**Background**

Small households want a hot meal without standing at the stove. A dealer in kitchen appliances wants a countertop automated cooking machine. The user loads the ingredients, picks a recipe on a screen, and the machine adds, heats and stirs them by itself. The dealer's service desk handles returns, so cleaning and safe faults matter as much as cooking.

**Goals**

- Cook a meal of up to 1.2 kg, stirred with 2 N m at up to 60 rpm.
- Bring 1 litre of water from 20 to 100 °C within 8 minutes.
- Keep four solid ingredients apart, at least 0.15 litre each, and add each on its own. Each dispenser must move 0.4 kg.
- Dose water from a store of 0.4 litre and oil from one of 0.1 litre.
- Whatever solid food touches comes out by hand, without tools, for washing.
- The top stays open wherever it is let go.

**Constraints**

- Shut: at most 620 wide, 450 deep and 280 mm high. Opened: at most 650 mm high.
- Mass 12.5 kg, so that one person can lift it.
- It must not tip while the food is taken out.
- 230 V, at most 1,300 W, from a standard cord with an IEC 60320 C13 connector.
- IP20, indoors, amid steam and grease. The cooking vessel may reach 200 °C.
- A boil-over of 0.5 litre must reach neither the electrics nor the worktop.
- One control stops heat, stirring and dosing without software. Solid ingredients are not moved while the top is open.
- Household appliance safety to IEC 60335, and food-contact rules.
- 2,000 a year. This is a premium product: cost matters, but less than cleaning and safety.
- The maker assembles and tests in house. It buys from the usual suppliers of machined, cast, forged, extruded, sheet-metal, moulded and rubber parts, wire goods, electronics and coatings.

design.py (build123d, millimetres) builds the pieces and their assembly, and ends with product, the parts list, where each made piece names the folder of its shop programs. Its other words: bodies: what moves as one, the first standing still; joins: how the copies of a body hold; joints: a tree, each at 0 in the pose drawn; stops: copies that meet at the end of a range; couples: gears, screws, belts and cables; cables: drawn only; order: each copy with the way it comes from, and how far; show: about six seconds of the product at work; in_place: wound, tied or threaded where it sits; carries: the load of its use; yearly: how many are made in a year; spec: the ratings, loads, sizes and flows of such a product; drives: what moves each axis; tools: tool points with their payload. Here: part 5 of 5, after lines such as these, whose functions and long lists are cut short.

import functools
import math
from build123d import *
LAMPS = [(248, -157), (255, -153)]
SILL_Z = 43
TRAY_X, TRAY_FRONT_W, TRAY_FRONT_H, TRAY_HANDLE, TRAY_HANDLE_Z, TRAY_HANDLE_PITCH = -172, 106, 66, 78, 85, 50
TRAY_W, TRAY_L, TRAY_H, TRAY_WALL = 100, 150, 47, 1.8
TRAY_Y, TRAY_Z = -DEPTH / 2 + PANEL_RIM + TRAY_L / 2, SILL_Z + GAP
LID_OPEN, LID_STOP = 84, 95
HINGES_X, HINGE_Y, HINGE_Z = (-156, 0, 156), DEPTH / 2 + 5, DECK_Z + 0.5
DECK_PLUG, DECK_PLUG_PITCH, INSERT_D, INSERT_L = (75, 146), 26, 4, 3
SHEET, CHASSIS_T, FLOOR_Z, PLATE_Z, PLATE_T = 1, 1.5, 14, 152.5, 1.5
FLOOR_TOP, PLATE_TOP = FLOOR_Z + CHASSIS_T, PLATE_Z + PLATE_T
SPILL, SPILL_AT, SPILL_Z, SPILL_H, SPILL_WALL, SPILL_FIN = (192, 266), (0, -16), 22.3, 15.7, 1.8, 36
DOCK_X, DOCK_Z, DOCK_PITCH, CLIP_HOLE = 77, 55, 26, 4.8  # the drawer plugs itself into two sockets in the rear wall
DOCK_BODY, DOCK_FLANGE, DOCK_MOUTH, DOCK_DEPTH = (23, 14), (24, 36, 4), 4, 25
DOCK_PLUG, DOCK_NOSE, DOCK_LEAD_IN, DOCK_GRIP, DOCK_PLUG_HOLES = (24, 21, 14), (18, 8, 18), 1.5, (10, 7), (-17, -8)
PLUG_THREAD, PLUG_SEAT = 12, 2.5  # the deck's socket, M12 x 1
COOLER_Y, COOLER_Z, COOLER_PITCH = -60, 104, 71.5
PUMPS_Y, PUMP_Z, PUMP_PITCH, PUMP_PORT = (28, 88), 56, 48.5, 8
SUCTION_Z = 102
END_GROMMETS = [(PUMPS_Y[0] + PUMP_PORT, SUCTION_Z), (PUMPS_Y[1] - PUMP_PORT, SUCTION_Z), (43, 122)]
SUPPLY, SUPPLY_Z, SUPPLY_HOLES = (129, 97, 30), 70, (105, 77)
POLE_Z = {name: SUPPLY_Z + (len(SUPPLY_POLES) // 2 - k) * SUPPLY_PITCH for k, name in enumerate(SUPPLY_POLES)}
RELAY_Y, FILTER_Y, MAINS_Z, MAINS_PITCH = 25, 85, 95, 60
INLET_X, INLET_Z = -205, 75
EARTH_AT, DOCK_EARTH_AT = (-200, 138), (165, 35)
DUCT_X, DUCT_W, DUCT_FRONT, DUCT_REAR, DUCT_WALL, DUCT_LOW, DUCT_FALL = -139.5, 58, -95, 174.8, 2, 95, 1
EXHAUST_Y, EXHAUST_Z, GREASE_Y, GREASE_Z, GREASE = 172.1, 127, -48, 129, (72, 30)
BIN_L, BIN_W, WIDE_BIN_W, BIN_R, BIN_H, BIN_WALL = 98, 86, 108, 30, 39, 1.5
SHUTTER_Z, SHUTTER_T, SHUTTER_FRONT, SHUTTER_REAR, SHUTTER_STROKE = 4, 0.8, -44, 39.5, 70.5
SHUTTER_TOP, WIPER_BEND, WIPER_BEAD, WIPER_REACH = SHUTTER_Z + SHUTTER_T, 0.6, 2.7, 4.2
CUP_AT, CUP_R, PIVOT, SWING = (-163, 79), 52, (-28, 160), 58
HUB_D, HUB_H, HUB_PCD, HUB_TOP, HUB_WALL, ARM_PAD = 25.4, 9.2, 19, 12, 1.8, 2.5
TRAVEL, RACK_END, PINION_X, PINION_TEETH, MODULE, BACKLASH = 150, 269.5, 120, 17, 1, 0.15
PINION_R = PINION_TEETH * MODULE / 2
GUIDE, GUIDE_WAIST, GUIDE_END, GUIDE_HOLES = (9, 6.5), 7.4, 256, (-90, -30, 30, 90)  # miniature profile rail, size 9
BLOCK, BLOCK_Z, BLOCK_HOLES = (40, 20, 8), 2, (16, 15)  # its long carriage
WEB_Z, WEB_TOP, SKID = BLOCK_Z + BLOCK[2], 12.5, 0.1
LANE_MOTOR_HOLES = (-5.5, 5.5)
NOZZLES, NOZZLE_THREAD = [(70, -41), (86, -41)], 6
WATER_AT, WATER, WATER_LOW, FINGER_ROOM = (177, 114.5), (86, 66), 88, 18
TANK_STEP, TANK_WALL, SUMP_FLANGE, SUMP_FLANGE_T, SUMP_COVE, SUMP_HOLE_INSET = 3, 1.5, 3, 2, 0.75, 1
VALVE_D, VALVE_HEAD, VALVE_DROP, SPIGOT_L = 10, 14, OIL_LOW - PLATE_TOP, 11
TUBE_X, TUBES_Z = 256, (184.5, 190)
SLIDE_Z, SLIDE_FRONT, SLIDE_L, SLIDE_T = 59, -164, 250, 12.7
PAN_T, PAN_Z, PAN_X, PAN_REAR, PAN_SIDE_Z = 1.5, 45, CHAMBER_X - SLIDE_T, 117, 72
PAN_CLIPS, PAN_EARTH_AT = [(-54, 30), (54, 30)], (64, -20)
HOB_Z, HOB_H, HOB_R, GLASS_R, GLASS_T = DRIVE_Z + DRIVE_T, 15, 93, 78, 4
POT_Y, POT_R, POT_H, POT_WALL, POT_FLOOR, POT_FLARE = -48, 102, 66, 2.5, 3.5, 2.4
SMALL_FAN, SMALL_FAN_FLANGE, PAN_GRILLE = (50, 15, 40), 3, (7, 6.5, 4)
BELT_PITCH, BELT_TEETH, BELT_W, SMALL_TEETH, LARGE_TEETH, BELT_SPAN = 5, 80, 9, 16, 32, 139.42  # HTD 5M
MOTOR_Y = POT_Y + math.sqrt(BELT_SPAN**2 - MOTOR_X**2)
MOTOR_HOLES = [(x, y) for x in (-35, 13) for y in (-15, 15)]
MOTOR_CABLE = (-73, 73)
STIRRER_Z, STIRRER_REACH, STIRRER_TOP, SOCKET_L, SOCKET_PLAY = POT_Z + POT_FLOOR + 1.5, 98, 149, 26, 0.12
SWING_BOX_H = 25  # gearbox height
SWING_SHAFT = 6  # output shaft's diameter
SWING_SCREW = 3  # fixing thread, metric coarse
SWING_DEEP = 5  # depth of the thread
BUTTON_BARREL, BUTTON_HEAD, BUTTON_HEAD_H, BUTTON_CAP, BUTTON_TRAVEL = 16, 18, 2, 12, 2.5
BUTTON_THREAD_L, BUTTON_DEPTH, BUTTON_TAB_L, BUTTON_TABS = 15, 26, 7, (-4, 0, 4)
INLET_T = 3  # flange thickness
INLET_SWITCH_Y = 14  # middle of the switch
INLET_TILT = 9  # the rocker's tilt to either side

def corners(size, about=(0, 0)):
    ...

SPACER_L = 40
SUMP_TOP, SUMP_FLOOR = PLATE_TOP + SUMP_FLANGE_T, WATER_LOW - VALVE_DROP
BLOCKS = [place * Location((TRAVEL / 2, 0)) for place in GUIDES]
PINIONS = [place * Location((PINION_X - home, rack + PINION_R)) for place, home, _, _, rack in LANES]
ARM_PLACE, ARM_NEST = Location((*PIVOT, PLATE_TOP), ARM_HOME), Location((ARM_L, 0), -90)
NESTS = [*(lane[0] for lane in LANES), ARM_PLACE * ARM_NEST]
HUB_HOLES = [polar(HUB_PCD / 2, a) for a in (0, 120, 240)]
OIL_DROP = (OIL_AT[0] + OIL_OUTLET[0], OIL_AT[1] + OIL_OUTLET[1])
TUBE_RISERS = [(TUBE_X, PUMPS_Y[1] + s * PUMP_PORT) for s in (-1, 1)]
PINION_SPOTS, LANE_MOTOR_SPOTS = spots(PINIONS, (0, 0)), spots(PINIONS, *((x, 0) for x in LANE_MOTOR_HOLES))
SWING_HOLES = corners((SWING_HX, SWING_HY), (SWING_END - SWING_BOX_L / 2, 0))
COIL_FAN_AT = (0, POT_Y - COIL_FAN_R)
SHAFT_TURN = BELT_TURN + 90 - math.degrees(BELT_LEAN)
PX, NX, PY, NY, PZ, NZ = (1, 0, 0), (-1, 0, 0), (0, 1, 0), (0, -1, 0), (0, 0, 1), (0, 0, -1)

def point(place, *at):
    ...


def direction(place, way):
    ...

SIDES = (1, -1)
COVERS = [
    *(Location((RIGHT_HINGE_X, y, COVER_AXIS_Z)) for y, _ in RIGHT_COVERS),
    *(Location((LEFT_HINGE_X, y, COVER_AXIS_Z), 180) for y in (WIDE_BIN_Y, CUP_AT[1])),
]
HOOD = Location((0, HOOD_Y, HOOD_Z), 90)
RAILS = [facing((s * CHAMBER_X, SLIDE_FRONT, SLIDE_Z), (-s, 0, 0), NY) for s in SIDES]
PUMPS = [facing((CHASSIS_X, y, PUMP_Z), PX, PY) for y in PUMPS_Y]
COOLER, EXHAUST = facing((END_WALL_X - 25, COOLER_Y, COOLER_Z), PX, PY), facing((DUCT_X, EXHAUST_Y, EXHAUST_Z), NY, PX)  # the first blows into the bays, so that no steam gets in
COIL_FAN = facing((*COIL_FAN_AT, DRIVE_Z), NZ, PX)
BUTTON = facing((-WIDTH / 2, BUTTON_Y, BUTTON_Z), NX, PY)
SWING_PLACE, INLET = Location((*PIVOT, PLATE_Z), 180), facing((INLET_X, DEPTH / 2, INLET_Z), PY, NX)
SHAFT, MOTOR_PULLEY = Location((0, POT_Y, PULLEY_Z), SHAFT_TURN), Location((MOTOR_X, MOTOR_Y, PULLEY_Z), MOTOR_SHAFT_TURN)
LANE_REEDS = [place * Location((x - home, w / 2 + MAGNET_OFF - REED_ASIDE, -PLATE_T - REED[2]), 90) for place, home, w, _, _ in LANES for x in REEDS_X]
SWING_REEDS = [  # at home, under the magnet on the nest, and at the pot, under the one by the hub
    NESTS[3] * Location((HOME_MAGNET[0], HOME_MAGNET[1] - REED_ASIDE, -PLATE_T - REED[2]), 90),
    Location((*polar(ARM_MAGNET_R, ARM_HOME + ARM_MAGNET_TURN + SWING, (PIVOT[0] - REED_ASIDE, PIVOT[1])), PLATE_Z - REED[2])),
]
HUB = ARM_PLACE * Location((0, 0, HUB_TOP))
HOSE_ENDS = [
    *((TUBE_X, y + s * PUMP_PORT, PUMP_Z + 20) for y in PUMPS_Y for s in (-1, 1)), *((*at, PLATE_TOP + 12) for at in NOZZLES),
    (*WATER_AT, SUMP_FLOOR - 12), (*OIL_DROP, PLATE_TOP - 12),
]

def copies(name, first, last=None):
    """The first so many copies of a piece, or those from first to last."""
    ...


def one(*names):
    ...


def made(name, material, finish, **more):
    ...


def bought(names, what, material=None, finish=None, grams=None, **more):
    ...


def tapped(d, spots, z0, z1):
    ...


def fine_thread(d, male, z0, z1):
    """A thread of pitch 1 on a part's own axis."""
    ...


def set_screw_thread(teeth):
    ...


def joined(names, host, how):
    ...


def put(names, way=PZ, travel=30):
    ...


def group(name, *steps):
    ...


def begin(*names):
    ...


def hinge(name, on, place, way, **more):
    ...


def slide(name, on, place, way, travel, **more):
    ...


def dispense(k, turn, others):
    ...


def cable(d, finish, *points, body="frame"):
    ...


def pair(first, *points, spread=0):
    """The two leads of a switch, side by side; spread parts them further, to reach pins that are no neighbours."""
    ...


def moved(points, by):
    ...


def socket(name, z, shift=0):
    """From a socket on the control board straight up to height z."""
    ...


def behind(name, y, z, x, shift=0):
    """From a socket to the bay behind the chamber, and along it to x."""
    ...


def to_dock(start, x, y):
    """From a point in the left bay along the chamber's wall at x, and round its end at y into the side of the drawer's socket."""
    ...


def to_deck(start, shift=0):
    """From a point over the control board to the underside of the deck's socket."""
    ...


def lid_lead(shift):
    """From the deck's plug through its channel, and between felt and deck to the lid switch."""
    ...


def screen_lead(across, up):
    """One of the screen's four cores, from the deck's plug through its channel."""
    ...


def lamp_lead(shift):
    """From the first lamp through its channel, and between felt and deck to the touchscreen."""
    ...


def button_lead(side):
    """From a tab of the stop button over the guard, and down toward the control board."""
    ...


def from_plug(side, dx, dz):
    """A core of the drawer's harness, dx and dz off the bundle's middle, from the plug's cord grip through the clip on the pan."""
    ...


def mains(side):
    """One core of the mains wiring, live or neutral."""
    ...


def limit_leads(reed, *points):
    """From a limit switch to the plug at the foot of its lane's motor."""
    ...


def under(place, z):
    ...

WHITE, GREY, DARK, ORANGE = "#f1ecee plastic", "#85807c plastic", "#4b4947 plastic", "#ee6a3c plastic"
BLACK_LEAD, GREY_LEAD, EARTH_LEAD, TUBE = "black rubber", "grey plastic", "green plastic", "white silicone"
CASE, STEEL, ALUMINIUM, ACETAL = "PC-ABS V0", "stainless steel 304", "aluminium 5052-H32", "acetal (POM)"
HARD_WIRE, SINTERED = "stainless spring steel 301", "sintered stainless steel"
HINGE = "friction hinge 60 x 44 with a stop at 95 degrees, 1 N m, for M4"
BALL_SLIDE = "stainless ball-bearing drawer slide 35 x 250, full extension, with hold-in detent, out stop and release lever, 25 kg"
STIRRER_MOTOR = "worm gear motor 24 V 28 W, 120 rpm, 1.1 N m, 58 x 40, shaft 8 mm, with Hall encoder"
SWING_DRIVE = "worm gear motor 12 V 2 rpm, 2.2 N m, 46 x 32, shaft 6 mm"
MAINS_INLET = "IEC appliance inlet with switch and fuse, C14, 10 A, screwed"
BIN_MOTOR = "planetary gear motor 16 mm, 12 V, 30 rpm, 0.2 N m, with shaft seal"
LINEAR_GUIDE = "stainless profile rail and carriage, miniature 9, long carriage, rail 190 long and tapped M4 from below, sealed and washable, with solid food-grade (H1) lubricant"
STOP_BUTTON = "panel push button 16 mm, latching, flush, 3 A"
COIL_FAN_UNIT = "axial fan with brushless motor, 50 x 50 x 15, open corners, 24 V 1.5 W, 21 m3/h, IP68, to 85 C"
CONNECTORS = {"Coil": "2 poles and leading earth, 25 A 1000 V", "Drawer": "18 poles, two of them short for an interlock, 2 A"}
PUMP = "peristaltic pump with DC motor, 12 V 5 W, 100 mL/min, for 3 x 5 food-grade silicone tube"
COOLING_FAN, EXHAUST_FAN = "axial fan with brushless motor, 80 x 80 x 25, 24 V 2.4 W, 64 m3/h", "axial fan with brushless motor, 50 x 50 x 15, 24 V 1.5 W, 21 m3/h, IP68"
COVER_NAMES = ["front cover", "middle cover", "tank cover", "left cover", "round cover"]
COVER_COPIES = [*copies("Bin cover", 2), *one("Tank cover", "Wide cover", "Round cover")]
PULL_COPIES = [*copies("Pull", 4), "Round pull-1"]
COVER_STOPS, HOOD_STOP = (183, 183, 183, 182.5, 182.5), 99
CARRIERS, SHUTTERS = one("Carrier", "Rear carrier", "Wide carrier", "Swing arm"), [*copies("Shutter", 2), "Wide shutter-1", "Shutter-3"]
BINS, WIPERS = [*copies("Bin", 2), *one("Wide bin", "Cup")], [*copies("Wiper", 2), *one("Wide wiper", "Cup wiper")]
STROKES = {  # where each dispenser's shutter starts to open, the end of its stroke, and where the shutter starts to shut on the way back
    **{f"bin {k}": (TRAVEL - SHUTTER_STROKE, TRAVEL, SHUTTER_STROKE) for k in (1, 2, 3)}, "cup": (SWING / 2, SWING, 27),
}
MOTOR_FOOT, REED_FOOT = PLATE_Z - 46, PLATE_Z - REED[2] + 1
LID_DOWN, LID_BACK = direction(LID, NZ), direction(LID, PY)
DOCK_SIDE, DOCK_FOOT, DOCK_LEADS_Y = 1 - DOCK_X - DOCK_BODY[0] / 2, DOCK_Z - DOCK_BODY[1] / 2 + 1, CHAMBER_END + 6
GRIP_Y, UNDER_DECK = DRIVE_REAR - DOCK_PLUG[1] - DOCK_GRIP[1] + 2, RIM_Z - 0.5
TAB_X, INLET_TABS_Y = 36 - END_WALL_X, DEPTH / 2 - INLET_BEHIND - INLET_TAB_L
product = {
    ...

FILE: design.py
    "pieces": {
        **made("Base", CASE, DARK), **made("Shell", CASE, WHITE), **made("Deck", CASE, GREY), **made("Screen surround", CASE, GREY),
        **made("Lid frame", CASE, WHITE), **made("Lid liner", CASE, WHITE), **made("Window", "PC", "clear"),
        **made("Bin cover", "copolyester", "clear"), **made("Wide cover", "copolyester", "clear"), **made("Round cover", "copolyester", "clear"),
        **made("Tank cover", CASE, GREY), **made("Hood", CASE, "#6f6a67 plastic"),
        **made("Pull", "ABS", ORANGE), **made("Round pull", "ABS", ORANGE), **made("Hood bar", "ABS", ORANGE),
        **made("Door", CASE, WHITE), **made("Door handle", "ABS", ORANGE), **made("Tray front", CASE, WHITE), **made("Tray handle", "ABS", ORANGE),
        **made("Tray", "PP", WHITE), **made("Cradle", "ABS", DARK), **made("Duct", "PBT-GF30 V0", "black plastic"),
        **made("Water tank", "PP", WHITE), **made("Oil tank", "PP", WHITE), **made("Sump", CASE, DARK), **made("Hatch", CASE, WHITE),
        **made("Chamber floor", "PBT-GF30 V0", "black plastic"), **made("Spill pan", "PBT-GF30 V0", "black plastic"), **made("Drip mat", "silicone", "grey silicone"),
        **made("Bin", "PP", "#6d666a plastic"), **made("Wide bin", "PP", "#6d666a plastic"), **made("Cup", "PP", "#b79aa0 plastic"),
        **made("Wiper", "TPE", "grey rubber"), **made("Wide wiper", "TPE", "grey rubber"), **made("Cup wiper", "TPE", "grey rubber"),
        **made("Carrier", ACETAL, WHITE), **made("Rear carrier", ACETAL, WHITE), **made("Wide carrier", ACETAL, WHITE), **made("Swing arm", ACETAL, WHITE),
        **made("Pinion", SINTERED, "stainless steel"),
        **made("Hob", "PPS-GF40", "black plastic"), **made("Motor cover", "PBT-GF30 V0", "black plastic"), **made("Stirrer", "PPS-GF40", "#c9b48a plastic"),
        **made("Pot", "aluminium A380", "dark grey ptfe"), **made("Pot disc", "stainless steel 430", "stainless steel"),
        **{k: v for name in ("Chassis", "Guard", "Pan", "Drive plate", "Slide plate", "Ceiling", "Hinge brace") for k, v in made(name, ALUMINIUM, "aluminium").items()},
        **{k: v for name in ("Right wall", "Left wall", "Rear wall", "Shutter", "Wide shutter", "Nut bar") for k, v in made(name, STEEL, "stainless steel").items()},
        **{k: v for name in ("Right hinge rod", "Wide hinge rod", "Round hinge rod", "Hood hinge rod") for k, v in made(name, HARD_WIRE, "stainless steel").items()},
        **made("Sleeve", "stainless steel 303", "stainless steel"), **made("Stirrer shaft", "stainless steel 303", "stainless steel"),
        **made("Foot arm", "aluminium 6061", "aluminium"),
        **made("Control board", "FR4", "green"),
        # The set screws, and the screws and nuts of motors, pumps, fans, nozzles, hub, sleeve, guides, inlet and hinges, take thread-locking compound.
        # Whatever passes through the slide plate is bedded in food-grade silicone.
        **bought("Shell screw", "TAPPING 3.5x13"), **bought("Tray screw", "TAPPING 2.9x16"), **bought("Bar screw", "TAPPING 2.2x6.5"),
        **bought("Cradle screw, Surround screw, Handle screw, Door screw", "TAPPING 2.9x9.5"),
        **bought("Board screw, End wall screw, Guard screw, Wall screw, Rear screw, Plug screw, Brace screw, Hatch screw", "ISO7380 M3x6", finish="stainless steel"),
        **bought("Supply screw", "ISO7380 M3x4", finish="stainless steel"), **bought("Plate screw, Swing motor screw, Carrier screw, Socket screw, Deck plug screw", "ISO7380 M3x5", finish="stainless steel"),
        **bought("Cabinet rail screw, Drawer rail screw, Guide screw, Front foot screw", "ISO7380 M4x6", finish="stainless steel"), **bought("Motor screw", "ISO7380 M4x8", finish="stainless steel"),
        **bought("Foot screw", "ISO7380 M4x10"), **bought("Hinge screw, Hob screw", "ISO7380 M4x12", finish="stainless steel"),
        **bought("Lid screw", "ISO7380 M4x20", finish="stainless steel"), **bought("Fan screw", "ISO7380 M4x30"),
        **bought("Inlet screw", "ISO10642 M3x12", finish="stainless steel"), **bought("Sleeve screw", "ISO10642 M3x8", finish="stainless steel"),
        **bought("Bin motor screw", "ISO4762 M2x5", finish="stainless steel"), **bought("Set screw", "ISO4026 M4x6", finish="stainless steel"),
        **bought("Arm screw", "ISO7380 M3x8", finish="stainless steel"), **bought("Hub set screw", "ISO4026 M3x6", finish="stainless steel"),
        **bought("Inlet nut, Duct nut, Coil fan nut", "ISO4032 M3"), **bought("Earth nut", "ISO4032 M4"),
        **bought("Earth washer", "spring lock washer M4, DIN 127 B, 4.1 x 7.6 x 0.9", "spring steel", "zinc steel", 0.2),
        **bought("Chassis nut, End wall nut, Guard nut", "CLINCH M3"), **bought("Foot nut, Fan nut", "CLINCH M4"),
        **bought("Board standoff", "STANDOFF M3x8"), **bought("Earth stud", "STUD M4x10"), **bought("Hatch insert", "INSERT M3x4"), **bought("Deck insert", "INSERT M3x3"),
        # What is clinched into stainless sheet is of hardened stainless steel.
        **bought("Wall nut, Rear nut", "CLINCH M3", finish="stainless steel"), **bought("Duct stud, Spacer stud", "STUD M3x8", finish="stainless steel"),
        **bought("Coil fan stud", "STUD M3x10", finish="stainless steel"), **bought("Brace standoff", "STANDOFF M3x6", finish="stainless steel"),
        **bought("Shutter pin", "self-clinching flush-head pin 4 x 4", "stainless steel 303", "stainless steel", 0.4),
        **bought("Stop pin", "self-clinching flush-head pin 4 x 10", "stainless steel 303", "stainless steel", 1),
        **bought("Cabinet rail nut, Drawer rail nut, Brace nut", "CLINCH M4", finish="stainless steel"), **bought("Pan standoff", "STANDOFF M4x18", finish="stainless steel"),
        # The magnets are of grade SH, and the bearings have high-temperature grease and seals: both bear 150 C.
        **bought("Magnet", "MAGNET 5x3"), **bought("Deck magnet", "MAGNET 8x3"), **bought("Lamp", "LED 3", finish="dark grey plastic"), **bought("Bearing outer ring, Bearing inner ring", "BEARING 608"),
        **bought(
            "Spacer", "hexagon standoff M3 x 40, male 4 and female", "stainless steel 303", "stainless steel", 8,
            threads=[{"male": True, "d": 3, "pitch": 0.5, "from": [0, 0, SPACER_L], "to": [0, 0, SPACER_L + SHEET + INSERT_L]}],
        ),

        **bought("Deck post", "round standoff 8 x 40, magnetic stainless steel, tapped M3 at one end", "stainless steel 430", "stainless steel", 15, threads=tapped(3, [(0, 0)], 0, 10)),
        **bought("Foot", "rubber foot 20 x 10, screw hole M4, with steel washer", "rubber", "black rubber", 3.4),
        **bought("Front foot", "rubber foot 20 x 7, screw hole M4, with steel washer", "rubber", "black rubber", 2.4),
        **bought("End grommet, Motor grommet", "rubber grommet for a 12 mm hole, 12 x 8", "silicone", "black rubber", 0.4),
        # These keep the steam from the electrics with a skin that their cables pierce; it is not drawn
        **bought("Plate grommet, Deck grommet", "rubber grommet for a 12 mm hole, 12 x 8, closed by a thin skin", "silicone", "black rubber", 0.4),
        **{
            name: facts
            for use, kind in CONNECTORS.items()
            for name, facts in {
                **bought(
                    f"{use} socket", f"blind-mate drawer connector, floating touch-proof panel socket, sealed when mated, {kind}", "PBT", "black plastic", 18,
                    threads=tapped(3, [(0, s * DOCK_PITCH / 2) for s in SIDES], 0, DOCK_FLANGE[2]),
                ),
                **bought(
                    f"{use} plug", f"blind-mate drawer connector, sealed plug with cord grip, {kind}", "PBT", "black plastic", 16,
                    threads=tapped(3, [(0, y) for y in DOCK_PLUG_HOLES], 0, -4),
                ),
            }.items()
        },
        **bought("Deck socket", "sealed blind-mate panel socket, 8 poles, 2 A, bulkhead M12 x 1", "brass", "nickel", 12, threads=fine_thread(PLUG_THREAD, True, -10, 0)),
        **bought("Deck plug", "sealed blind-mate plug with floating insert, flange and cord grip, 8 poles, 2 A", "PA6", "black plastic", 12),
        **bought("Socket nut", "thin nut M12 x 1, 15 across flats", "brass", "nickel", 2, threads=fine_thread(PLUG_THREAD, False, 0, 3)),
        **bought("Stop button", STOP_BUTTON, STEEL, "stainless steel", 14, threads=fine_thread(BUTTON_BARREL, True, -BUTTON_THREAD_L, 0)),
        **bought("Stop button cap", STOP_BUTTON, STEEL, "stainless steel", 2),
        **bought("Button nut", "thin nut M16 x 1, 18 across flats", "brass", "nickel", 2, threads=fine_thread(BUTTON_BARREL, False, 0, 3)),
        **bought(
            "Tank valve", "self-closing bulkhead tank valve M10 x 1 with FKM O-ring, spigot 8, food grade", "acetal", "white plastic", 1.5,
            threads=fine_thread(VALVE_D, True, -4, TANK_WALL),
        ),
        **bought("Tank gasket", "flat gasket 10 x 14 x 1, food-grade silicone", "silicone", "white silicone", 0.1),
        **bought("Valve socket", "bulkhead socket for a tank valve, spigot 8, with gasket and barb for 3 x 5 tube", "acetal", "white plastic", 2.2, threads=fine_thread(VALVE_D, True, -6, 0)),
        **bought("Valve nut, Tank nut", "thin nut M10 x 1, 13 across flats", "acetal", "white plastic", 0.3, threads=fine_thread(VALVE_D, False, 0, 3)),
        **bought("Guide rail", LINEAR_GUIDE, "stainless steel 420", "stainless steel", 72, threads=tapped(4, [(x, 0) for x in GUIDE_HOLES], 0, GUIDE[1] - 1)),
        **bought("Guide block", LINEAR_GUIDE, "stainless steel 420", "stainless steel", 26, threads=tapped(3, corners(BLOCK_HOLES), WEB_Z, WEB_Z - 3)),
        **bought("Pan clip", "push-in stand-off cable clip for a 4.8 hole, 8.5 high, bundle 7.5", "PA6", "white plastic", 0.5),
        **bought("Tube clip", "push-in stand-off clip for a 4.8 hole, 33 high, for two 5 mm tubes", "PA6", "white plastic", 0.9),
        **bought("Hose clip", "spring band hose clip for 5 mm tube", "stainless steel 304", "stainless steel", 0.3),
        **bought("Air baffle", "self-adhesive foam strip 30 x 12, cut to 119", "foam", "black foam", 1.5),
        **bought("Baffle strip", "self-adhesive foam strip 10 x 6, cut to 246", "foam", "black foam", 0.6),
        **bought("Duct gasket", "self-adhesive silicone foam gasket for a 50 mm fan, 3 thick", "foam", "grey foam", 0.7),
        **bought("Rim seal", "self-adhesive silicone foam edge seal with a lip, cut to 1720", "foam", "grey foam", 10),
        **bought("Wall strip", "self-adhesive silicone foam strip 8 x 8, cut to 116", "foam", "grey foam", 2),
        **bought("Rear strip", "self-adhesive silicone foam strip 8 x 6, cut to 216", "foam", "grey foam", 3),
        **bought("Front lip", "self-adhesive silicone strip 6 x 6, cut to 186", "silicone", "grey silicone", 7.7),
        **bought("Rear lip", "self-adhesive silicone strip 6 x 2, cut to 186", "silicone", "grey silicone", 2.6),
        **bought("Drip film", "self-adhesive flame-retardant polycarbonate film 0.5 thick, cut to 140 x 36", "PC", "black plastic", 3),
        **bought("Heat shield", "self-adhesive foil-sealed aerogel felt 2 thick, cut to 216 across", "felt", "aluminium", 14),
        **bought(
            "Swing hub", "aluminium mounting hub 25.4 x 9.2 with a D bore for a 6 mm shaft, M3 holes on a circle of 19", "aluminium 6061", "aluminium", 11,
            threads=[*tapped(3, HUB_HOLES, 0, -HUB_H), {"male": False, "d": 3, "pitch": 0.5, "from": [-HUB_D / 2 + 0.2, 0, -HUB_H / 2], "to": [-SWING_SHAFT / 2, 0, -HUB_H / 2]}],
        ),
        **bought("Earth lug", "ring terminal M4, 1.5 mm2", "copper", "tin", 0.8),
        **bought("Hinge fixed leaf", HINGE, "zinc", "black paint", 38), **bought("Hinge moving leaf", HINGE, "zinc", "black paint", 35),
        **bought("Cabinet rail", BALL_SLIDE, STEEL, "stainless steel", 92), **bought("Middle rail", BALL_SLIDE, STEEL, "stainless steel", 88),
        **bought("Drawer rail", BALL_SLIDE, STEEL, "stainless steel", 70),
        **bought("Stirrer motor", STIRRER_MOTOR, "zinc alloy", "zinc alloy", 420, threads=tapped(4, MOTOR_HOLES, 0, -7)),
        **bought("Stirrer motor shaft", STIRRER_MOTOR, "steel", "steel", 19),
        **bought("Swing gearbox", SWING_DRIVE, "zinc alloy", "zinc alloy", 95, threads=tapped(SWING_SCREW, SWING_HOLES, 0, -SWING_DEEP)),
        **bought("Swing motor", SWING_DRIVE, "nickel steel", "nickel", 52), **bought("Swing motor tags", SWING_DRIVE, "brass", "brass", 0.22),
        **bought("Swing motor shaft", SWING_DRIVE, "steel", "steel", 8.6),
        **bought("Bin motor", BIN_MOTOR, "steel", "nickel", 38, threads=tapped(2, [(x, 0) for x in LANE_MOTOR_HOLES], 0, -4)),
        **bought("Bin motor shaft", BIN_MOTOR, "steel", "steel", 1.2),
        **bought("Pump", PUMP, "PA6", "#3a6ea8 plastic", 100), **bought("Pump rotor", PUMP, "acetal", "white plastic", 8),
        **bought("Cooling fan", COOLING_FAN, "PBT", "black plastic", 44), **bought("Cooling fan rotor", COOLING_FAN, "PBT", "dark grey plastic", 30),
        **bought("Exhaust fan", EXHAUST_FAN, "PBT", "black plastic", 19), **bought("Exhaust fan rotor", EXHAUST_FAN, "PBT", "dark grey plastic", 13),
        **bought("Coil fan", COIL_FAN_UNIT, "PBT", "black plastic", 15), **bought("Coil fan rotor", COIL_FAN_UNIT, "PBT", "dark grey plastic", 13),
        **bought("Large pulley", "timing pulley HTD 5M, 32 teeth, 9 mm belt, bore 8, without hub", "aluminium 6061", "aluminium", 62, threads=set_screw_thread(LARGE_TEETH)),
        **bought("Small pulley", "timing pulley HTD 5M, 16 teeth, 9 mm belt, bore 8, without hub", "aluminium 6061", "aluminium", 13, threads=set_screw_thread(SMALL_TEETH)),
        **bought("Belt", "timing belt round-tooth 5 mm, 9 wide, endless, 400 long, 80 teeth", "rubber", "black rubber", 12, flexible=True),
        **bought("Lip seal", "rotary shaft seal 8 x 22 x 7, FKM, food grade", "rubber FKM", "black rubber", 5),
        **bought("Coil", "induction coil 1200 W, 148 mm, litz wire on ferrite bars", "copper", "copper", 240),
        **bought("Hob glass", "glass-ceramic hob plate 156 x 29 x 4", "glass", "black glass", 185),
        **bought("Thermistor", "NTC thermistor 100 k in a sprung silicone holder", "silicone", "white silicone", 1),
        **bought("Thermal fuse", "thermal fuse 240 C 250 V 10 A in a sprung silicone holder", "silicone", "red silicone", 2),
        **bought("Induction module", "induction driver module 230 V 1200 W with heat sink, over-temperature cut-out and opto-isolated serial control", "aluminium", "aluminium", 330),
        **bought("Power supply", "enclosed power supply 24 V 108 W, 4.5 A, 129 x 97 x 30", "aluminium", "aluminium", 340, threads=tapped(3, corners(SUPPLY_HOLES), 0, 4)),
        **bought("Relay", "two-pole power relay 250 V 30 A, 24 V coil, flange mount, insulated tabs", "PBT", "black plastic", 86),
        **bought("Mains filter", "mains EMI filter module with choke and capacitors, 250 V 10 A, flange mount, insulated tabs", "steel", "nickel", 95),
        **bought("Mains inlet", MAINS_INLET, "pa6", "black plastic", 28), **bought("Mains rocker", MAINS_INLET, "pc", "red plastic", 1.5),
        **bought("Limit switch, Lid switch", "flat reed switch 23 x 14 x 6, 100 V 0.5 A, self-adhesive", "PA6", "black plastic", 3),
        **bought("Touchscreen", "6.4-inch touchscreen with computer, 5 V 4 W, to 80 C, on foam tape", "glass", "#1c1a1c glass", 190),
        **bought("Magnet strip", "flexible neodymium magnet strip 88 x 22 x 3, magnetised through its thickness, self-adhesive", "rubber", "black rubber", 29),
        **bought("Nozzle", "stainless bulkhead check valve nozzle with barb for 3 x 5 tube", STEEL, "stainless steel", 4, threads=fine_thread(NOZZLE_THREAD, True, -4.5, 0)),
        **bought("Nozzle nut", "thin nut M6 x 1, 8 across flats", STEEL, "stainless steel", 0.4, threads=fine_thread(NOZZLE_THREAD, False, 0, 2)),
        **bought("Grease filter", "push-in stainless mesh grease filter 72 x 30", "stainless steel 304", "stainless steel", 14),
        **bought("Insulation", "self-adhesive foil-sealed aerogel felt 1.5 thick, cut to 226 x 60", "felt", "aluminium", 5),
    },
    "bodies": {
        "frame": one("Base"),
        "lid": [*one("Lid frame", "Lid liner", "Window", "Magnet strip"), *copies("Hinge moving leaf", 3), *copies("Nut bar", 3), *copies("Lid screw", 6)],
        **{name: [plate, pull] for name, plate, pull in zip(COVER_NAMES, COVER_COPIES, PULL_COPIES)},
        "hood": [*one("Hood", "Hood bar"), *copies("Bar screw", 2)],
        "right rail": ["Middle rail-1"], "left rail": ["Middle rail-2"],
        "drawer": [
            *one("Pan", "Door", "Door handle", "Drive plate", "Sleeve", "Lip seal", "Belt", "Stirrer motor", "Motor grommet", "Motor cover", "Hob", "Coil", "Thermal fuse", "Hob glass", "Pot", "Pot disc"),
            *copies("Drawer rail", 2), *copies("Drawer rail nut", 6), *copies("Drawer rail screw", 6), *copies("Pan standoff", 6), *one("Coil plug", "Drawer plug"), *copies("Plug screw", 4),
            *copies("Handle screw", 2), *copies("Door screw", 4), *copies("Sleeve screw", 3), *copies("Bearing outer ring", 2), *copies("Motor screw", 3),
            "Coil fan-1", *copies("Coil fan stud", 2), *copies("Coil fan nut", 2), *one("Front lip", "Rear lip"),
            *copies("Hob screw", 6), *copies("Thermistor", 2), *copies("Pan clip", 2), "Earth stud-3", "Earth lug-3", "Earth washer-3", "Earth nut-3",
        ],
        "stirrer": [*one("Stirrer shaft", "Stirrer", "Large pulley", "Set screw"), *copies("Bearing inner ring", 2)],
        "stirrer motor": [*one("Stirrer motor shaft", "Small pulley"), "Set screw-2"],
        "tray": [*one("Tray", "Tray front", "Tray handle"), *copies("Tray screw", 2)],
        **{f"bin {k}": [CARRIERS[k - 1], BINS[k - 1], WIPERS[k - 1], f"Magnet-{k}", f"Guide block-{k}", *copies("Carrier screw", 4 * k - 3, 4 * k)] for k in (1, 2, 3)},
        **{f"shutter {k}": [name] for k, name in enumerate(SHUTTERS, 1)},
        **{f"pinion {k}": [f"Pinion-{k}", f"Bin motor shaft-{k}"] for k in (1, 2, 3)},
        "cup": [*one("Swing arm", "Swing hub", "Hub set screw", "Swing motor shaft", "Cup", "Cup wiper"), *copies("Arm screw", 3), *copies("Magnet", 4, 5)],
        "oil pump": ["Pump rotor-1"], "water pump": ["Pump rotor-2"], "cooling fan": one("Cooling fan rotor"), "exhaust fan": one("Exhaust fan rotor"),
        "coil fan": one("Coil fan rotor"), "mains switch": one("Mains rocker"), "stop button": one("Stop button cap"),
    },
    "joins": [
        *joined([*copies("Foot nut", 6), *copies("Chassis nut", 8), *copies("Board standoff", 8), *copies("End wall nut", 8), *copies("Fan nut", 4), *copies("Earth stud", 2)], "Chassis-1", "press"),
        *joined(copies("End grommet", 3), "Chassis-1", "press"), *joined([*copies("Air baffle", 2), "Baffle strip-1"], "Chassis-1", "glue"),
        *joined(copies("Guard nut", 3), "Guard-1", "press"), ["Duct gasket-1", "Duct-1", "glue"],
        *joined([*copies("Wall nut", 2), *copies("Cabinet rail nut", 3)], "Right wall-1", "press"),
        *joined([*copies("Wall nut", 3, 4), *copies("Cabinet rail nut", 4, 6), "Grease filter-1"], "Left wall-1", "press"),
        *joined(copies("Rear nut", 4), "Rear wall-1", "press"), *joined(one("Insulation", "Wall strip"), "Right wall-1", "glue"), ["Wall strip-2", "Left wall-1", "glue"],
        ["Rear strip-1", "Rear wall-1", "glue"], ["Drip film-1", "Power supply-1", "glue"], ["Chamber floor-1", "Chassis-1", "glue"],
        ["Spill pan-1", "Chamber floor-1", "rests"], ["Drip mat-1", "Slide plate-1", "rests"],
        *joined(copies("Hatch insert", 4), "Shell-1", "press"), *joined(copies("Brace nut", 6), "Hinge brace-1", "press"),
        *joined([*copies("Shutter pin", 8), *copies("Stop pin", 8), *copies("Spacer stud", 4), *copies("Brace standoff", 4)], "Slide plate-1", "press"),
        *joined([*copies("Duct stud", 3), *copies("Plate grommet", 2)], "Slide plate-1", "press"),
        *joined(copies("Tube clip", 3), "Slide plate-1", "snap"), *joined(copies("Pan clip", 2), "Pan-1", "snap"),
        *joined([*copies("Limit switch", 8), *one("Rim seal", "Sump")], "Slide plate-1", "glue"),
        *[[f"Pinion-{k}", f"Bin motor shaft-{k}", "glue"] for k in (1, 2, 3)],
        *[[f"Magnet-{k}", host, "press"] for k, host in enumerate(CARRIERS, 1)], ["Magnet-5", "Swing arm-1", "press"],
        *joined(["Motor grommet-1", *copies("Coil fan stud", 2)], "Drive plate-1", "press"),
        *[[liner, host, "rests"] for liner, host in zip(BINS, CARRIERS)], *[[lip, liner, "overmould"] for lip, liner in zip(WIPERS, BINS)],
        ["Water tank-1", "Sump-1", "rests"], ["Oil tank-1", "Deck-1", "rests"],
        *joined(copies("Deck magnet", 4), "Deck-1", "glue"), *[[f"Deck magnet-{k}", f"Deck post-{k}", "magnet"] for k in (1, 2, 3, 4)], *joined(copies("Deck insert", 7), "Deck-1", "press"),
        ["Touchscreen-1", "Screen surround-1", "glue"], *joined([*copies("Lamp", 2), "Lid switch-1"], "Deck-1", "glue"), ["Deck grommet-1", "Deck-1", "press"],
        ["Heat shield-1", "Ceiling-1", "glue"],
        *joined(one("Right hinge rod", "Wide hinge rod", "Round hinge rod", "Hood hinge rod"), "Deck-1", "glue"),
        *[[pull, plate, "glue"] for pull, plate in zip(PULL_COPIES, COVER_COPIES)],
        *joined(one("Window", "Lid liner"), "Lid frame-1", "glue"), ["Lid liner-1", "Window-1", "glue"], ["Magnet strip-1", "Lid liner-1", "glue"],
        *joined([*copies("Drawer rail nut", 6), *copies("Pan standoff", 6), "Earth stud-3"], "Pan-1", "press"),
        *joined(one("Front lip", "Rear lip"), "Pan-1", "glue"),
        ["Lip seal-1", "Sleeve-1", "press"], *joined(copies("Bearing outer ring", 2), "Sleeve-1", "glue"), *joined(copies("Bearing inner ring", 2), "Stirrer shaft-1", "press"),
        *joined(one("Coil", "Hob glass"), "Hob-1", "glue"), *joined([*copies("Thermistor", 2), "Thermal fuse-1"], "Hob-1", "press"),
        ["Pot-1", "Pot disc-1", "overmould"], ["Pot-1", "Hob glass-1", "rests"], ["Stirrer-1", "Stirrer shaft-1", "rests"],
    ],
    "joints": [
        hinge("lid", "frame", Location((0, HINGE_Y, HINGE_Z)), NX, range=[-LID_OPEN, LID_STOP - LID_OPEN], holds_by=one("Hinge fixed leaf", "Hinge moving leaf")),
        *[hinge(name, "frame", place, PY, range=[0, stop], holds_by="hand") for name, place, stop in zip(COVER_NAMES, COVERS, COVER_STOPS)],
        hinge("hood", "frame", HOOD, PY, range=[0, HOOD_STOP], holds_by="hand"),
        slide("right rail", "frame", RAILS[0], PX, SLIDE_L / 2),
        slide("left rail", "frame", RAILS[1], PX, SLIDE_L / 2, after={"right rail": SLIDE_L / 2}),
        slide("drawer", "right rail", RAILS[0], PX, SLIDE_L / 2),
        hinge("stirrer", "drawer", SHAFT, PZ),
        hinge("stirrer motor", "drawer", MOTOR_PULLEY, PZ),
        slide("tray", "frame", Location((TRAY_X, TRAY_Y, TRAY_Z)), NY, TRAY_L, comes_out=True),
        *[slide(f"bin {k}", "frame", place, NX, TRAVEL) for k, place in enumerate(BLOCKS, 1)],
        *[hinge(f"pinion {k}", "frame", place, PZ) for k, place in enumerate(PINIONS, 1)],
        hinge("cup", "frame", ARM_PLACE, PZ, range=[0, SWING]),
        *[
            slide(f"shutter {k}", on, place * Location((0, 0, SHUTTER_TOP)), PX, SHUTTER_STROKE, comes_out=True, after={on: (opens + shuts) / 2}, holds_by=[lip, floor])
            for k, ((on, (opens, _, shuts)), place, lip, floor) in enumerate(zip(STROKES.items(), NESTS, WIPERS, SHUTTERS), 1)
        ],
        hinge("oil pump", "frame", PUMPS[0], PZ), hinge("water pump", "frame", PUMPS[1], PZ),
        hinge("cooling fan", "frame", COOLER, PZ), hinge("exhaust fan", "frame", EXHAUST, PZ), hinge("coil fan", "drawer", COIL_FAN, PZ),
        slide("stop button", "frame", BUTTON, NZ, BUTTON_TRAVEL),
        hinge("mains switch", "frame", INLET * Location((0, INLET_SWITCH_Y, INLET_T - 1)), PY, range=[0, 2 * INLET_TILT]),
    ],
    "stops": [
        {"joint": "lid", "at": -LID_OPEN, "between": one("Lid liner", "Deck")},
        {"joint": "lid", "at": LID_STOP - LID_OPEN, "between": one("Hinge moving leaf", "Hinge fixed leaf")},
        *[{"joint": name, "at": at, "between": [plate, "Deck-1"]} for name, plate, stop in zip(COVER_NAMES, COVER_COPIES, COVER_STOPS) for at in (0, stop)],
        {"joint": "hood", "at": 0, "between": one("Hood", "Deck")},
        {"joint": "hood", "at": HOOD_STOP, "between": one("Hood", "Lid liner")},
        {"joint": "tray", "at": 0, "between": one("Tray", "Cradle")},
        *[{"joint": "cup", "at": at, "between": ["Swing arm-1", f"Stop pin-{pin}"]} for at, pin in ((0, 7), (SWING, 8))],
        *[{"joint": f"bin {k}", "at": at, "between": [f"Guide block-{k}", f"Stop pin-{pin}"]} for k in (1, 2, 3) for at, pin in ((0, 2 * k - 1), (TRAVEL, 2 * k))],
        *[{"joint": f"shutter {k}", "at": 0, "between": list(both)} for k, both in enumerate(zip(SHUTTERS, BINS), 1)],
    ],
    "couples": [
        {"follows": "stirrer motor", "drive": "stirrer", "between": one("Small pulley", "Large pulley"), "belt": "Belt-1"},
        *[{"follows": f"pinion {k}", "drive": f"bin {k}", "ratio": -1 / math.radians(PINION_R), "between": [f"Pinion-{k}", CARRIERS[k - 1]]} for k in (1, 2, 3)],
    ],
    "drives": [
        {"joint": "stirrer", "by": one("Stirrer motor", "Stirrer motor shaft"), "rated": 2, "peak": 4, "speed": 360},
        *[{"joint": f"bin {k}", "by": [f"Bin motor-{k}", f"Bin motor shaft-{k}"], "rated": 20, "peak": 45, "speed": 26} for k in (1, 2, 3)],
        {"joint": "cup", "by": one("Swing gearbox", "Swing motor shaft"), "rated": 2.2, "peak": 2.5, "speed": 12},
        *[{"joint": name, "by": [f"Pump-{k}", f"Pump rotor-{k}"], "rated": 0.05, "peak": 0.1, "speed": 1800} for k, name in enumerate(("oil pump", "water pump"), 1)],
        {"joint": "cooling fan", "by": one("Cooling fan", "Cooling fan rotor"), "rated": 0.003, "peak": 0.005, "speed": 18000},
        {"joint": "exhaust fan", "by": one("Exhaust fan", "Exhaust fan rotor"), "rated": 0.001, "peak": 0.002, "speed": 30000},
        {"joint": "coil fan", "by": one("Coil fan", "Coil fan rotor"), "rated": 0.001, "peak": 0.002, "speed": 30000},
    ],
    "tools": [
        {"on": "Stirrer-1", "at": point(Location((0, POT_Y, STIRRER_Z), SHAFT_TURN), STIRRER_REACH, 0, 0), "payload_kg": 1.2},
        *[{"on": name, "at": point(place, 0, 0, BIN_H / 2), "payload_kg": 0.4} for name, place in zip(BINS, NESTS)],
    ],
    # Supply rails, all behind the inlet's two-pole switch and 10 A fuse:
    #   230 V, 6 A: inlet > filter > power supply, and filter > relay > induction module.
    #   The module's resonant circuit, 20 A: module > coil socket and plug, two poles a lead > coil.
    #   Earth: inlet > stud on the chassis, to which chamber, plate, filter and supply are screwed; a second stud > coil socket and plug > stud on the pan.
    #   24 V, 4.5 A, from the power supply to socket "24 V", behind a 5 A fuse: three fans (0.25 A), relay coil (0.07 A) and the drives' rail.
    #   24 V, the drives' rail, behind a transistor: stirrer bridge (2.5 A peak, on two poles a lead of the drawer's plug) and the 12 V converter.
    #   12 V, 3 A: two pumps (0.4 A each), three bin bridges and the cup bridge (0.32 A peak, one at a time).
    #   5 V, 2 A, from a converter on the board: microcontroller, encoder, thermistors, limit switches, touchscreen (0.8 A) and its two lamps.
    # Each motor has its own socket and cable; a lane's limit switches join the plug at its motor. The encoder shares the stirrer's cable.
    # The coil's fan lies in parallel with the cooling fan. Screen and lid switch are fed through the deck's socket and plug.
    # A limit switch closes before the stop pin: up to 8 mm on a bin, 2.5 degrees at the cup's home and 12 at its far end. The motor then runs on
    # into the pin at full voltage, under its bridge's current limit, for 0.5 s (13 mm, 6 degrees), or at the cup's far end for 1.5 s (18 degrees).
    # Stop circuit: the stop button, the lid switch and a link in each of the deck's and the drawer's plugs lie in series with the relay coil and with the gate of the
    # transistor that feeds all drives. The drawer's link is on short pins, so it parts before the coil's poles do; the earth parts last.
    # So with the lid open at the screen, heat, stirrer, pumps and dispensers are off, and they go on when it shuts.
    # The thermal fuse under the pot lies in the relay coil's lead, so that it takes both poles of the mains off the induction module.
    "cables": [
        *mains(1), *mains(-1),
        cable(2.5, EARTH_LEAD, (INLET_X, INLET_TABS_Y, 63.5), (INLET_X, 127, 63.5), (-170, 127, 50), (-170, EARTH_AT[1], FLOOR_TOP + 2), (EARTH_AT[0] + 16, EARTH_AT[1], FLOOR_TOP + 2)),
        cable(2, "red plastic", *behind("24 V", 158, POLE_Z["+V2"], -56, -2.5), (-56, 144, POLE_Z["+V2"])),
        cable(2, BLACK_LEAD, *behind("24 V", 158, 45, -120, 2.5), (-56, 158, POLE_Z["-V2"]), (-56, 144, POLE_Z["-V2"])),
        cable(1.2, BLACK_LEAD, *behind("relay", RELAY_Y + 8, MAINS_Z, TAB_X + 2, 1.25)),
        cable(1.2, BLACK_LEAD, *to_dock(socket("relay", 51, -1.25), -115, DOCK_LEADS_Y - 3)),
        cable(1.2, BLACK_LEAD, *to_dock([(TAB_X + 2, RELAY_Y - 8, MAINS_Z), (-196, RELAY_Y - 8, MAINS_Z), (-196, -5, MAINS_Z), (-196, -5, 54)], -115, DOCK_LEADS_Y - 3)),
        cable(2.5, GREY_LEAD, *behind("induction", 166, 48, 202), (202, 140, 29), (202, 5, 29)),
        *[
            cable(3.3, "white silicone", *moved([(DOCK_X + 3, DOCK_LEADS_Y, DOCK_FOOT), (DOCK_X + 3, DOCK_LEADS_Y, 29), (156, DOCK_LEADS_Y, 29), (156, 3, 29)], Vector(1.3, 1.7, -1.3) * s))
            for s in SIDES
        ],
        cable(
            2.5, EARTH_LEAD, (DOCK_X - 7, DOCK_LEADS_Y, DOCK_FOOT), (DOCK_X - 7, DOCK_LEADS_Y, 20), (138, DOCK_LEADS_Y, 20), (138, DOCK_EARTH_AT[1], FLOOR_TOP + 2),
            (DOCK_EARTH_AT[0] - 16, DOCK_EARTH_AT[1], FLOOR_TOP + 2),
        ),
        cable(3.5, BLACK_LEAD, *to_dock(socket("drawer", 58), -120, DOCK_LEADS_Y - 2.5)),
        cable(2.5, BLACK_LEAD, *behind("cooler", DOCK_LEADS_Y + 2, 57, DOCK_SIDE, 3)),
        *pair(*behind("drawer link", DOCK_LEADS_Y + 2, 49.5, DOCK_SIDE)),
        # No cable follows the drawer: its own harness lies still, from the cord grips of its plugs through the clips on the pan.
        *[
            cable(3.3, "white silicone", *from_plug(1, shift, shift), *moved([(PAN_CLIPS[1][0], -59, DOCK_Z), (31, -59, DOCK_Z), (31, -59, HOB_Z + 7.5)], (shift, -shift, shift)), body="drawer")
            for shift in (1.2, -1.2)
        ],
        cable(2.5, EARTH_LEAD, *from_plug(1, 1.7, -1.7), (72, 12, 51), (PAN_EARTH_AT[0], 3, PAN_Z + PAN_T + 2), (PAN_EARTH_AT[0], PAN_EARTH_AT[1] + 16, PAN_Z + PAN_T + 2), body="drawer"),
        cable(3.5, BLACK_LEAD, (-DOCK_X, GRIP_Y, DOCK_Z + 1.4), (*MOTOR_CABLE, DOCK_Z + 1.4), (-74.2, MOTOR_CABLE[1], 84), (-74.2, MOTOR_Y, 84), body="drawer"),
        cable(1.5, GREY_LEAD, *from_plug(-1, 1.9, -2), (-52, -57, 53), (-31, -57, 53), (-31, -57, 73), (-31, -48, 75), (-30.5, -39, 75), body="drawer"),
        cable(1.5, GREY_LEAD, *from_plug(-1, 0.3, -2.7), (-53.7, -61, 52), (-31, -61, 52), (-31, -61, 73), (-26, -67, 75), (-20, -73, 75), body="drawer"),
        *[
            cable(
                1.2, "white silicone", *from_plug(-1, 1.3 + 0.7 * s, 0.3 * s - 0.6),
                *moved([(-52.7, -59, 57), (-33, -59, 57), (-33, -59, 74), (-37, -48, 75.5), (-35.5, -35, 75.5), (-26, -21, 75.5), (-13, -18, 75.5)], Vector(0.5, 0.5, 0.5) * s), body="drawer",
            )
            for s in SIDES
        ],
        cable(2.5, BLACK_LEAD, *from_plug(-1, -1.7, -1.2), (-57, COIL_FAN_AT[1], 53), (-SMALL_FAN[0] / 2, COIL_FAN_AT[1], 55), body="drawer"),
        cable(3, BLACK_LEAD, *behind("bin 1", 163, 53, PINION_X), (*PINION_SPOTS[0], 53), (*PINION_SPOTS[0], MOTOR_FOOT)),
        cable(3, BLACK_LEAD, *behind("bin 2", 163, 70, PINION_X), (*PINION_SPOTS[1], 70), (*PINION_SPOTS[1], MOTOR_FOOT)),
        cable(3, BLACK_LEAD, *socket("bin 3", 84), (-116, 0, 84), (-116, -100, 84), (-116, -125, 96), (*PINION_SPOTS[2], 96), (*PINION_SPOTS[2], MOTOR_FOOT)),
        cable(2.5, BLACK_LEAD, *behind("cup", 168, 62, 56, -4), (56, 168, PLATE_Z - SWING_BOX_H / 2), (42, 168, PLATE_Z - SWING_BOX_H / 2)),
        *pair(*socket("cup", 38, 1), (-143, 102, 48), (-143, 102, 88), (-150, 55, 88), (-173, 55, 88), (-173, 55, 134), under(SWING_REEDS[0], 134), under(SWING_REEDS[0], REED_FOOT)),
        *pair(*socket("cup", 38, 3.5), (-129, 105, 48), (-129, 105, 66), (-129, 152, 66), (-74, 152, 66), (-74, 152, 130), under(SWING_REEDS[1], 130), under(SWING_REEDS[1], REED_FOOT), spread=1.6),
        *limit_leads(0, under(LANE_REEDS[0], 123), (262, 41.5, 123), (230, 41.5, 123), (135, -30, 99)),
        *limit_leads(1, under(LANE_REEDS[1], 142), (132, -73, 130), (132, -66, 99)),
        *limit_leads(2, under(LANE_REEDS[2], 122), (250, 43, 122), (124, 43, 122), (124, 60, 99)),
        *limit_leads(3, under(LANE_REEDS[3], 120), (118, 62, 99)),
        *limit_leads(4, under(LANE_REEDS[4], 141), (-252, -142, 135), (-228, -146, 128), (-150, -152, 99)),
        *limit_leads(5, under(LANE_REEDS[5], 125), (-126, -138, 99)),
        *[
            cable(2.5, BLACK_LEAD, *behind("pumps", y, 41, 190, shift), (190, 145, z), (190, pump, z), (190, pump, PUMP_Z), (200, pump, PUMP_Z))
            for pump, y, z, shift in zip(PUMPS_Y, (171, 166), (32, 35), (-2.5, 2.5))
        ],
        cable(2.5, BLACK_LEAD, *behind("cooler", 170, 66, 193), (193, 0, 66), (229, 0, 80), (229, COOLER_Y + 40, 80)),
        cable(2.5, BLACK_LEAD, *socket("exhaust", 38), (-176, 150, 38), (-180, EXHAUST_Y - 7.5, 60), (-180, EXHAUST_Y - 7.5, 150), (DUCT_X - 25, EXHAUST_Y - 7.5, 150)),
        cable(1.2, GREY_LEAD, *button_lead(-1), *socket("stop", 46, -1.25)[::-1]),
        cable(1.2, GREY_LEAD, *to_deck(button_lead(1), -0.9)),
        cable(1.2, GREY_LEAD, *to_deck(socket("stop", 46, 1.25), 0.9)),
        *[cable(1.2, GREY_LEAD, *to_deck(socket("lid switch", 44, 1.25 * s), 0.9 * s)) for s in SIDES],
        cable(2.5, BLACK_LEAD, *to_deck(socket("screen", 48.2))),
        # The deck's leads are insulated with PTFE and have no slack: they are bedded in its channels, and cross the bins' ways only above the ceiling.
        lid_lead(0.6), lid_lead(-0.6), lamp_lead(0.6), lamp_lead(-0.6),
        *[screen_lead(across, up) for across in (0.5, -0.5) for up in (0.45, -0.45)],
        *pair((*LAMPS[1], 193), (*LAMPS[1], 187), (*LAMPS[0], 187), (*LAMPS[0], 193)),
        # Food-grade silicone tube, 3 x 5: valve socket > pump > nozzle
        cable(5, TUBE, (*WATER_AT, SUMP_FLOOR - 8), (*WATER_AT, 42), (222, WATER_AT[1], 42), (222, WATER_AT[1], SUCTION_Z), (222, *END_GROMMETS[1]), (TUBE_X, *END_GROMMETS[1]), HOSE_ENDS[2]),
        cable(5, TUBE, (*OIL_DROP, PLATE_TOP - 8), (*OIL_DROP, 123.5), (80, OIL_DROP[1], 123.5), (98, 146, 116), (130, 146, SUCTION_Z), (130, *END_GROMMETS[0]), (TUBE_X, *END_GROMMETS[0]), HOSE_ENDS[1]),
        *[
            cable(5, TUBE, *start, (*riser, z), (TUBE_X, nozzle[1], z), (*nozzle, z), (*nozzle, PLATE_TOP + 12))
            for start, riser, nozzle, z in zip(([HOSE_ENDS[0], (*HOSE_ENDS[0][:2], 134), (*TUBE_RISERS[0], 134)], [HOSE_ENDS[3]]), TUBE_RISERS, NOZZLES[::-1], TUBES_Z)
        ],
    ],
    "order": [
        begin("Base-1"), put(one("Shell"), PZ, 20), put(copies("Shell screw", 8)), put(copies("Hatch insert", 4), PY, 8),

        group(
            "chassis", begin("Chassis-1"),
            put(copies("Foot nut", 6), PZ, 5), put(copies("Chassis nut", 8), NZ, 5), put(copies("Board standoff", 8) + copies("Earth stud", 2), NZ, 15),
            put(copies("End wall nut", 8), NX, 5), put(copies("Fan nut", 4), PX, 5),
            put([*copies("Earth lug", 2), "Chamber floor-1"]), put(copies("Earth washer", 2)), put(copies("Earth nut", 2)),
            put([*copies("End grommet", 3), "Baffle strip-1"], PX, 10),
            *[{"put": one(name), "path": [[0, 0, 5], [x, 0, 0], [0, 0, 140]]} for name, x in (("Control board", 15), ("Induction module", -15))],
            put(copies("Board screw", 8), PZ, 140),
            put(one("Relay", "Mains filter"), PX), put(one("Cooling fan", "Cooling fan rotor"), NX, 120),
            *[put([f"Pump-{k}", f"Pump rotor-{k}"], PX, 50) for k in (1, 2)],
            put(copies("End wall screw", 8), PX, 45), put(copies("Fan screw", 4), NX, 100), put(copies("Hose clip", 4), PZ, 12),
            group(
                "right wall", begin("Right wall-1"), put(copies("Wall nut", 2), NZ, 5),
                put([*copies("Cabinet rail nut", 3), "Insulation-1"], PX, 10),
                put(one("Cabinet rail", "Middle rail"), NX), put(copies("Cabinet rail screw", 3), NX, 20),
            ),
            group(
                "left wall", begin("Left wall-1"), put(copies("Wall nut", 3, 4), NZ, 5), put(copies("Cabinet rail nut", 4, 6), NX, 10),
                put(["Cabinet rail-2", "Middle rail-2"], PX), put(copies("Cabinet rail screw", 4, 6), PX, 20),
            ),
            group(
                "chamber", begin("Rear wall-1"), put(copies("Rear nut", 2), NX, 5), put(copies("Rear nut", 3, 4), PX, 5),
                put(one("Power supply", "Coil socket", "Drawer socket"), PY), put([*copies("Supply screw", 4), *copies("Socket screw", 4), "Rear strip-1"], NY, 10), put(one("Drip film"), PY, 40),
                put(["@right wall"], PX), put(["@left wall"], NX), put(copies("Rear screw", 2), PX, 10), put(copies("Rear screw", 3, 4), NX, 10),
            ),
            put(["@chamber"], PZ, 150), put(copies("Wall screw", 4), PZ, 145),
            group("guard", begin("Guard-1"), put(copies("Guard nut", 2), PZ, 5), put(["Guard nut-3"], PX, 5)),
            {"put": ["@guard"], "path": [[0, 0, 2], [8.5, 0, 0], [0, 0, 145]]}, put(copies("Guard screw", 2), NZ, 10), put(["Guard screw-3"], NX, 10),
            put(one("Cradle"), NY, 160), put(copies("Cradle screw", 4), NZ, 15),
        ),
        put(["@chassis"], PZ, 200), put(copies("Foot", 2) + copies("Foot arm", 2), NZ, 15), put(copies("Foot screw", 6), NZ, 20), put(copies("Front foot", 2), NZ, 15), put(copies("Front foot screw", 2), NZ, 20), put(copies("Air baffle", 2) + copies("Wall strip", 2), PZ, 170),
        put(one("Mains inlet", "Mains rocker"), PY, 40), put(copies("Inlet screw", 2), PY, 20), put(copies("Inlet nut", 2), NY, 8),
        put(one("Stop button", "Stop button cap"), NX, 40), {"put": one("Button nut"), "path": [[60, 0, 0], [0, 0, 90]]},
        group(
            "slide plate", begin("Slide plate-1"),
            put(copies("Shutter pin", 8) + copies("Stop pin", 8) + copies("Spacer stud", 4) + copies("Brace standoff", 4), NZ, 12), put(copies("Limit switch", 8), NZ, 10),
            put([*copies("Duct stud", 3), *copies("Plate grommet", 2), *copies("Nozzle", 2), *copies("Tube clip", 3), "Rim seal-1"], PZ, 12), put(copies("Hose clip", 5, 6), PZ, 12),
            put(one("Sump"), PZ, 90), put([*copies("Valve socket", 2), "Deck socket-1"], PZ, 105), put([*copies("Valve nut", 2), *copies("Nozzle nut", 2), "Socket nut-1"], NZ, 15), put(copies("Hose clip", 7, 8), NZ, 10),
            *[put([f"Bin motor-{k}", f"Bin motor shaft-{k}"], NZ) for k in (1, 2, 3)], put(one("Swing gearbox", "Swing motor", "Swing motor tags", "Swing motor shaft"), NZ),
            put(copies("Bin motor screw", 6) + copies("Swing motor screw", 4), PZ, 10), put(copies("Deck post", 4), PZ, 10),
            *[put([f"Guide rail-{k}", f"Guide block-{k}"], PZ, 15) for k in (1, 2, 3)], put(copies("Guide screw", 12), NZ, 10),
            put(one("Swing hub"), PZ, 15), put(one("Hub set screw"), direction(HUB, NX), 15),
            group("exhaust", begin("Duct-1"), put(one("Exhaust fan", "Exhaust fan rotor"), PZ, 60)), put(["@exhaust"], NZ), put(copies("Duct nut", 3), NZ, 10),
            put(one("Duct gasket"), PY, 10),
        ),
        put(["@slide plate"], PZ, 130), put(copies("Plate screw", 8), PZ, 10), put(one("Grease filter"), PX, 10),
        put(copies("Hatch", 2), PY, 10), put(copies("Hatch screw", 4), PY, 10), put(one("Drip mat"), PZ, 50),
        *[step for k in (1, 2, 3) for step in (group(f"lane {k}", begin(CARRIERS[k - 1]), put([f"Magnet-{k}"], NZ, 8)), put([f"@lane {k}"], PZ, 50))],
        put(copies("Carrier screw", 12), PZ, 10), put(copies("Pinion", 3), PZ, 15),
        group("arm", begin("Swing arm-1"), put(copies("Magnet", 4, 5), NZ, 8)), put(["@arm"], PZ, 50), put(copies("Arm screw", 3), PZ, 15),
        group("brace", begin("Hinge brace-1"), put(copies("Brace nut", 6), NY, 5)), put(["@brace"], PZ, 45), put(copies("Brace screw", 4), PZ, 45),
        *[put([f"Hinge fixed leaf-{k}", f"Hinge moving leaf-{k}"], PY) for k in (1, 2, 3)], put(copies("Hinge screw", 6), PY, 20),
        group(
            "deck", begin("Deck-1"), put([*copies("Lamp", 2), *copies("Deck magnet", 4), *copies("Deck insert", 7), *one("Lid switch", "Deck grommet")], NZ, 10),
            group("screen", begin("Screen surround-1"), put(one("Touchscreen"))), put(["@screen"]), put(copies("Surround screw", 4), NZ, 15),
            group("ceiling", begin("Ceiling-1"), put(one("Heat shield"), PZ, 10)), put(["@ceiling"], NZ, 15), put(one("Deck plug"), NZ, 15),
            put(copies("Spacer", 5) + copies("Deck plug screw", 2), NZ, 10),
        ),
        put(["@deck"], PZ, 60),
        *[
            step
            for k, name in enumerate(one("Water tank", "Oil tank"), 1)
            for step in (
                group(name, begin(name), put([f"Tank gasket-{k}"], PZ, 120), put([f"Tank valve-{k}"], PZ, 130), put([f"Tank nut-{k}"], NZ, 15)), put([f"@{name}"], PZ, 130),
            )
        ],
        *[
            step
            for liner, lip, floor, place in zip(BINS, WIPERS, SHUTTERS, NESTS)
            for step in (group(liner, begin(liner), put([lip], NZ, 10), put([floor], direction(place, PX), 100)), put([f"@{liner}"], PZ, 60))
        ],
        put(COVER_COPIES, PZ, 15), put(PULL_COPIES, PZ, 10),
        put(one("Right hinge rod"), NY, 340), put(one("Wide hinge rod"), NY, 160), put(one("Round hinge rod"), PY, 90),
        group("hood", begin("Hood-1"), put(one("Hood bar"), NY, 10), put(copies("Bar screw", 2), PY, 10)), put(["@hood"]), put(one("Hood hinge rod"), PX, 70),
        group(
            "lid", begin("Lid frame-1"), put(one("Window"), LID_DOWN, 50), put(one("Lid liner"), LID_DOWN, 50),
            put(one("Magnet strip"), LID_DOWN, 30), put(copies("Nut bar", 3), LID_DOWN, 30),
        ),
        put(["@lid"], PZ, 40), put(copies("Lid screw", 6), LID_BACK, 22),
        group(
            "drawer", begin("Pan-1"), put(copies("Drawer rail nut", 3), NX, 5), put(copies("Drawer rail nut", 4, 6), PX, 5),
            put([*copies("Pan standoff", 6), "Earth stud-3"], NZ, 25),
            put(["Earth lug-3", *copies("Pan clip", 2), *one("Front lip", "Rear lip")]), put(["Earth washer-3"]), put(["Earth nut-3"]),
            put(["Drawer rail-1"], PX), put(["Drawer rail-2"], NX), put(copies("Drawer rail screw", 3), PX, 15), put(copies("Drawer rail screw", 4, 6), NX, 15),
            group(
                "drive", begin("Stirrer shaft-1"),
                put(one("Bearing inner ring", "Bearing outer ring"), NZ, 40), put(["Bearing inner ring-2", "Bearing outer ring-2"], PZ, 60),
                put(one("Sleeve"), PZ, 90), put(one("Lip seal"), PZ, 50), put(one("Drive plate"), NZ), put(copies("Sleeve screw", 3), NZ, 15), put(["Motor grommet-1", *copies("Coil fan stud", 2)], PZ, 12),
                put(one("Coil plug", "Drawer plug"), NZ, 20), put(copies("Plug screw", 4), PZ, 10),
                put(one("Stirrer motor", "Stirrer motor shaft")), put(copies("Motor screw", 3), NZ, 15),
                put(one("Large pulley", "Small pulley"), NZ), put(["Set screw-1"], direction(SHAFT, PX)), put(["Set screw-2"], direction(MOTOR_PULLEY, PX), 15),
                {"put": one("Belt"), "in_place": "wound"}, put(one("Coil fan", "Coil fan rotor"), NZ, 20), put(copies("Coil fan nut", 2), NZ, 20),
            ),
            put(["@drive"], PZ, 110), put(one("Hob", "Motor cover"), PZ, 90), put(copies("Hob screw", 6), PZ, 20),
            put([*copies("Thermistor", 2), *one("Thermal fuse", "Coil")], PZ, 90), put(one("Hob glass"), PZ, 90),
            group("door", begin("Door-1"), put(one("Door handle"), NY), put(copies("Handle screw", 2), PY, 15)), put(["@door"], NY), put(copies("Door screw", 4), PY, 15),
            group("pot", begin("Pot-1"), put(one("Pot disc"), NZ, 10)), put(["@pot"], PZ, 90), put(one("Stirrer"), PZ, 90),
        ),
        {"put": one("Spill pan"), "path": [[0, 0, SILL_Z + 1 - SPILL_Z], [0, -310, 0]]}, put(["@drawer"], NY, 330),
        group("tray", begin("Tray-1"), put(one("Tray front"), NY), put(one("Tray handle"), NY), put(copies("Tray screw", 2), PY, 20)), put(["@tray"], NY, 170),
    ],
    "show": [
        {"move": {"front cover": 100, "left cover": 100, "round cover": 100, "middle cover": 100, "tank cover": 100, "hood": 80}, "seconds": 0.7},
        {"move": {"front cover": 0, "left cover": 0, "round cover": 0, "middle cover": 0, "tank cover": 0, "hood": 0}, "seconds": 0.5},
        {"move": {"lid": -LID_OPEN}, "seconds": 0.7},
        *dispense(1, 0, {"oil pump": 720, "cooling fan": 720, "exhaust fan": 720, "coil fan": 720}),
        *dispense(3, 1, {}), *dispense(2, 2, {"water pump": 720}), *dispense(4, 3, {}),
        {"move": {"right rail": SLIDE_L / 2, "left rail": SLIDE_L / 2, "drawer": SLIDE_L / 2, "tray": 90, "lid": 0}, "seconds": 1},
    ],
    "carries": [{"on": one("Pot"), "newtons": 20}],
    "spec": {
        "grams": 12500, "volts": 230, "watts": 1300, "ip": 20, "hot": {"Pot-1": 200},
        "loads": [{"joint": "stirrer", "newton_metres": 2}],
    },
}
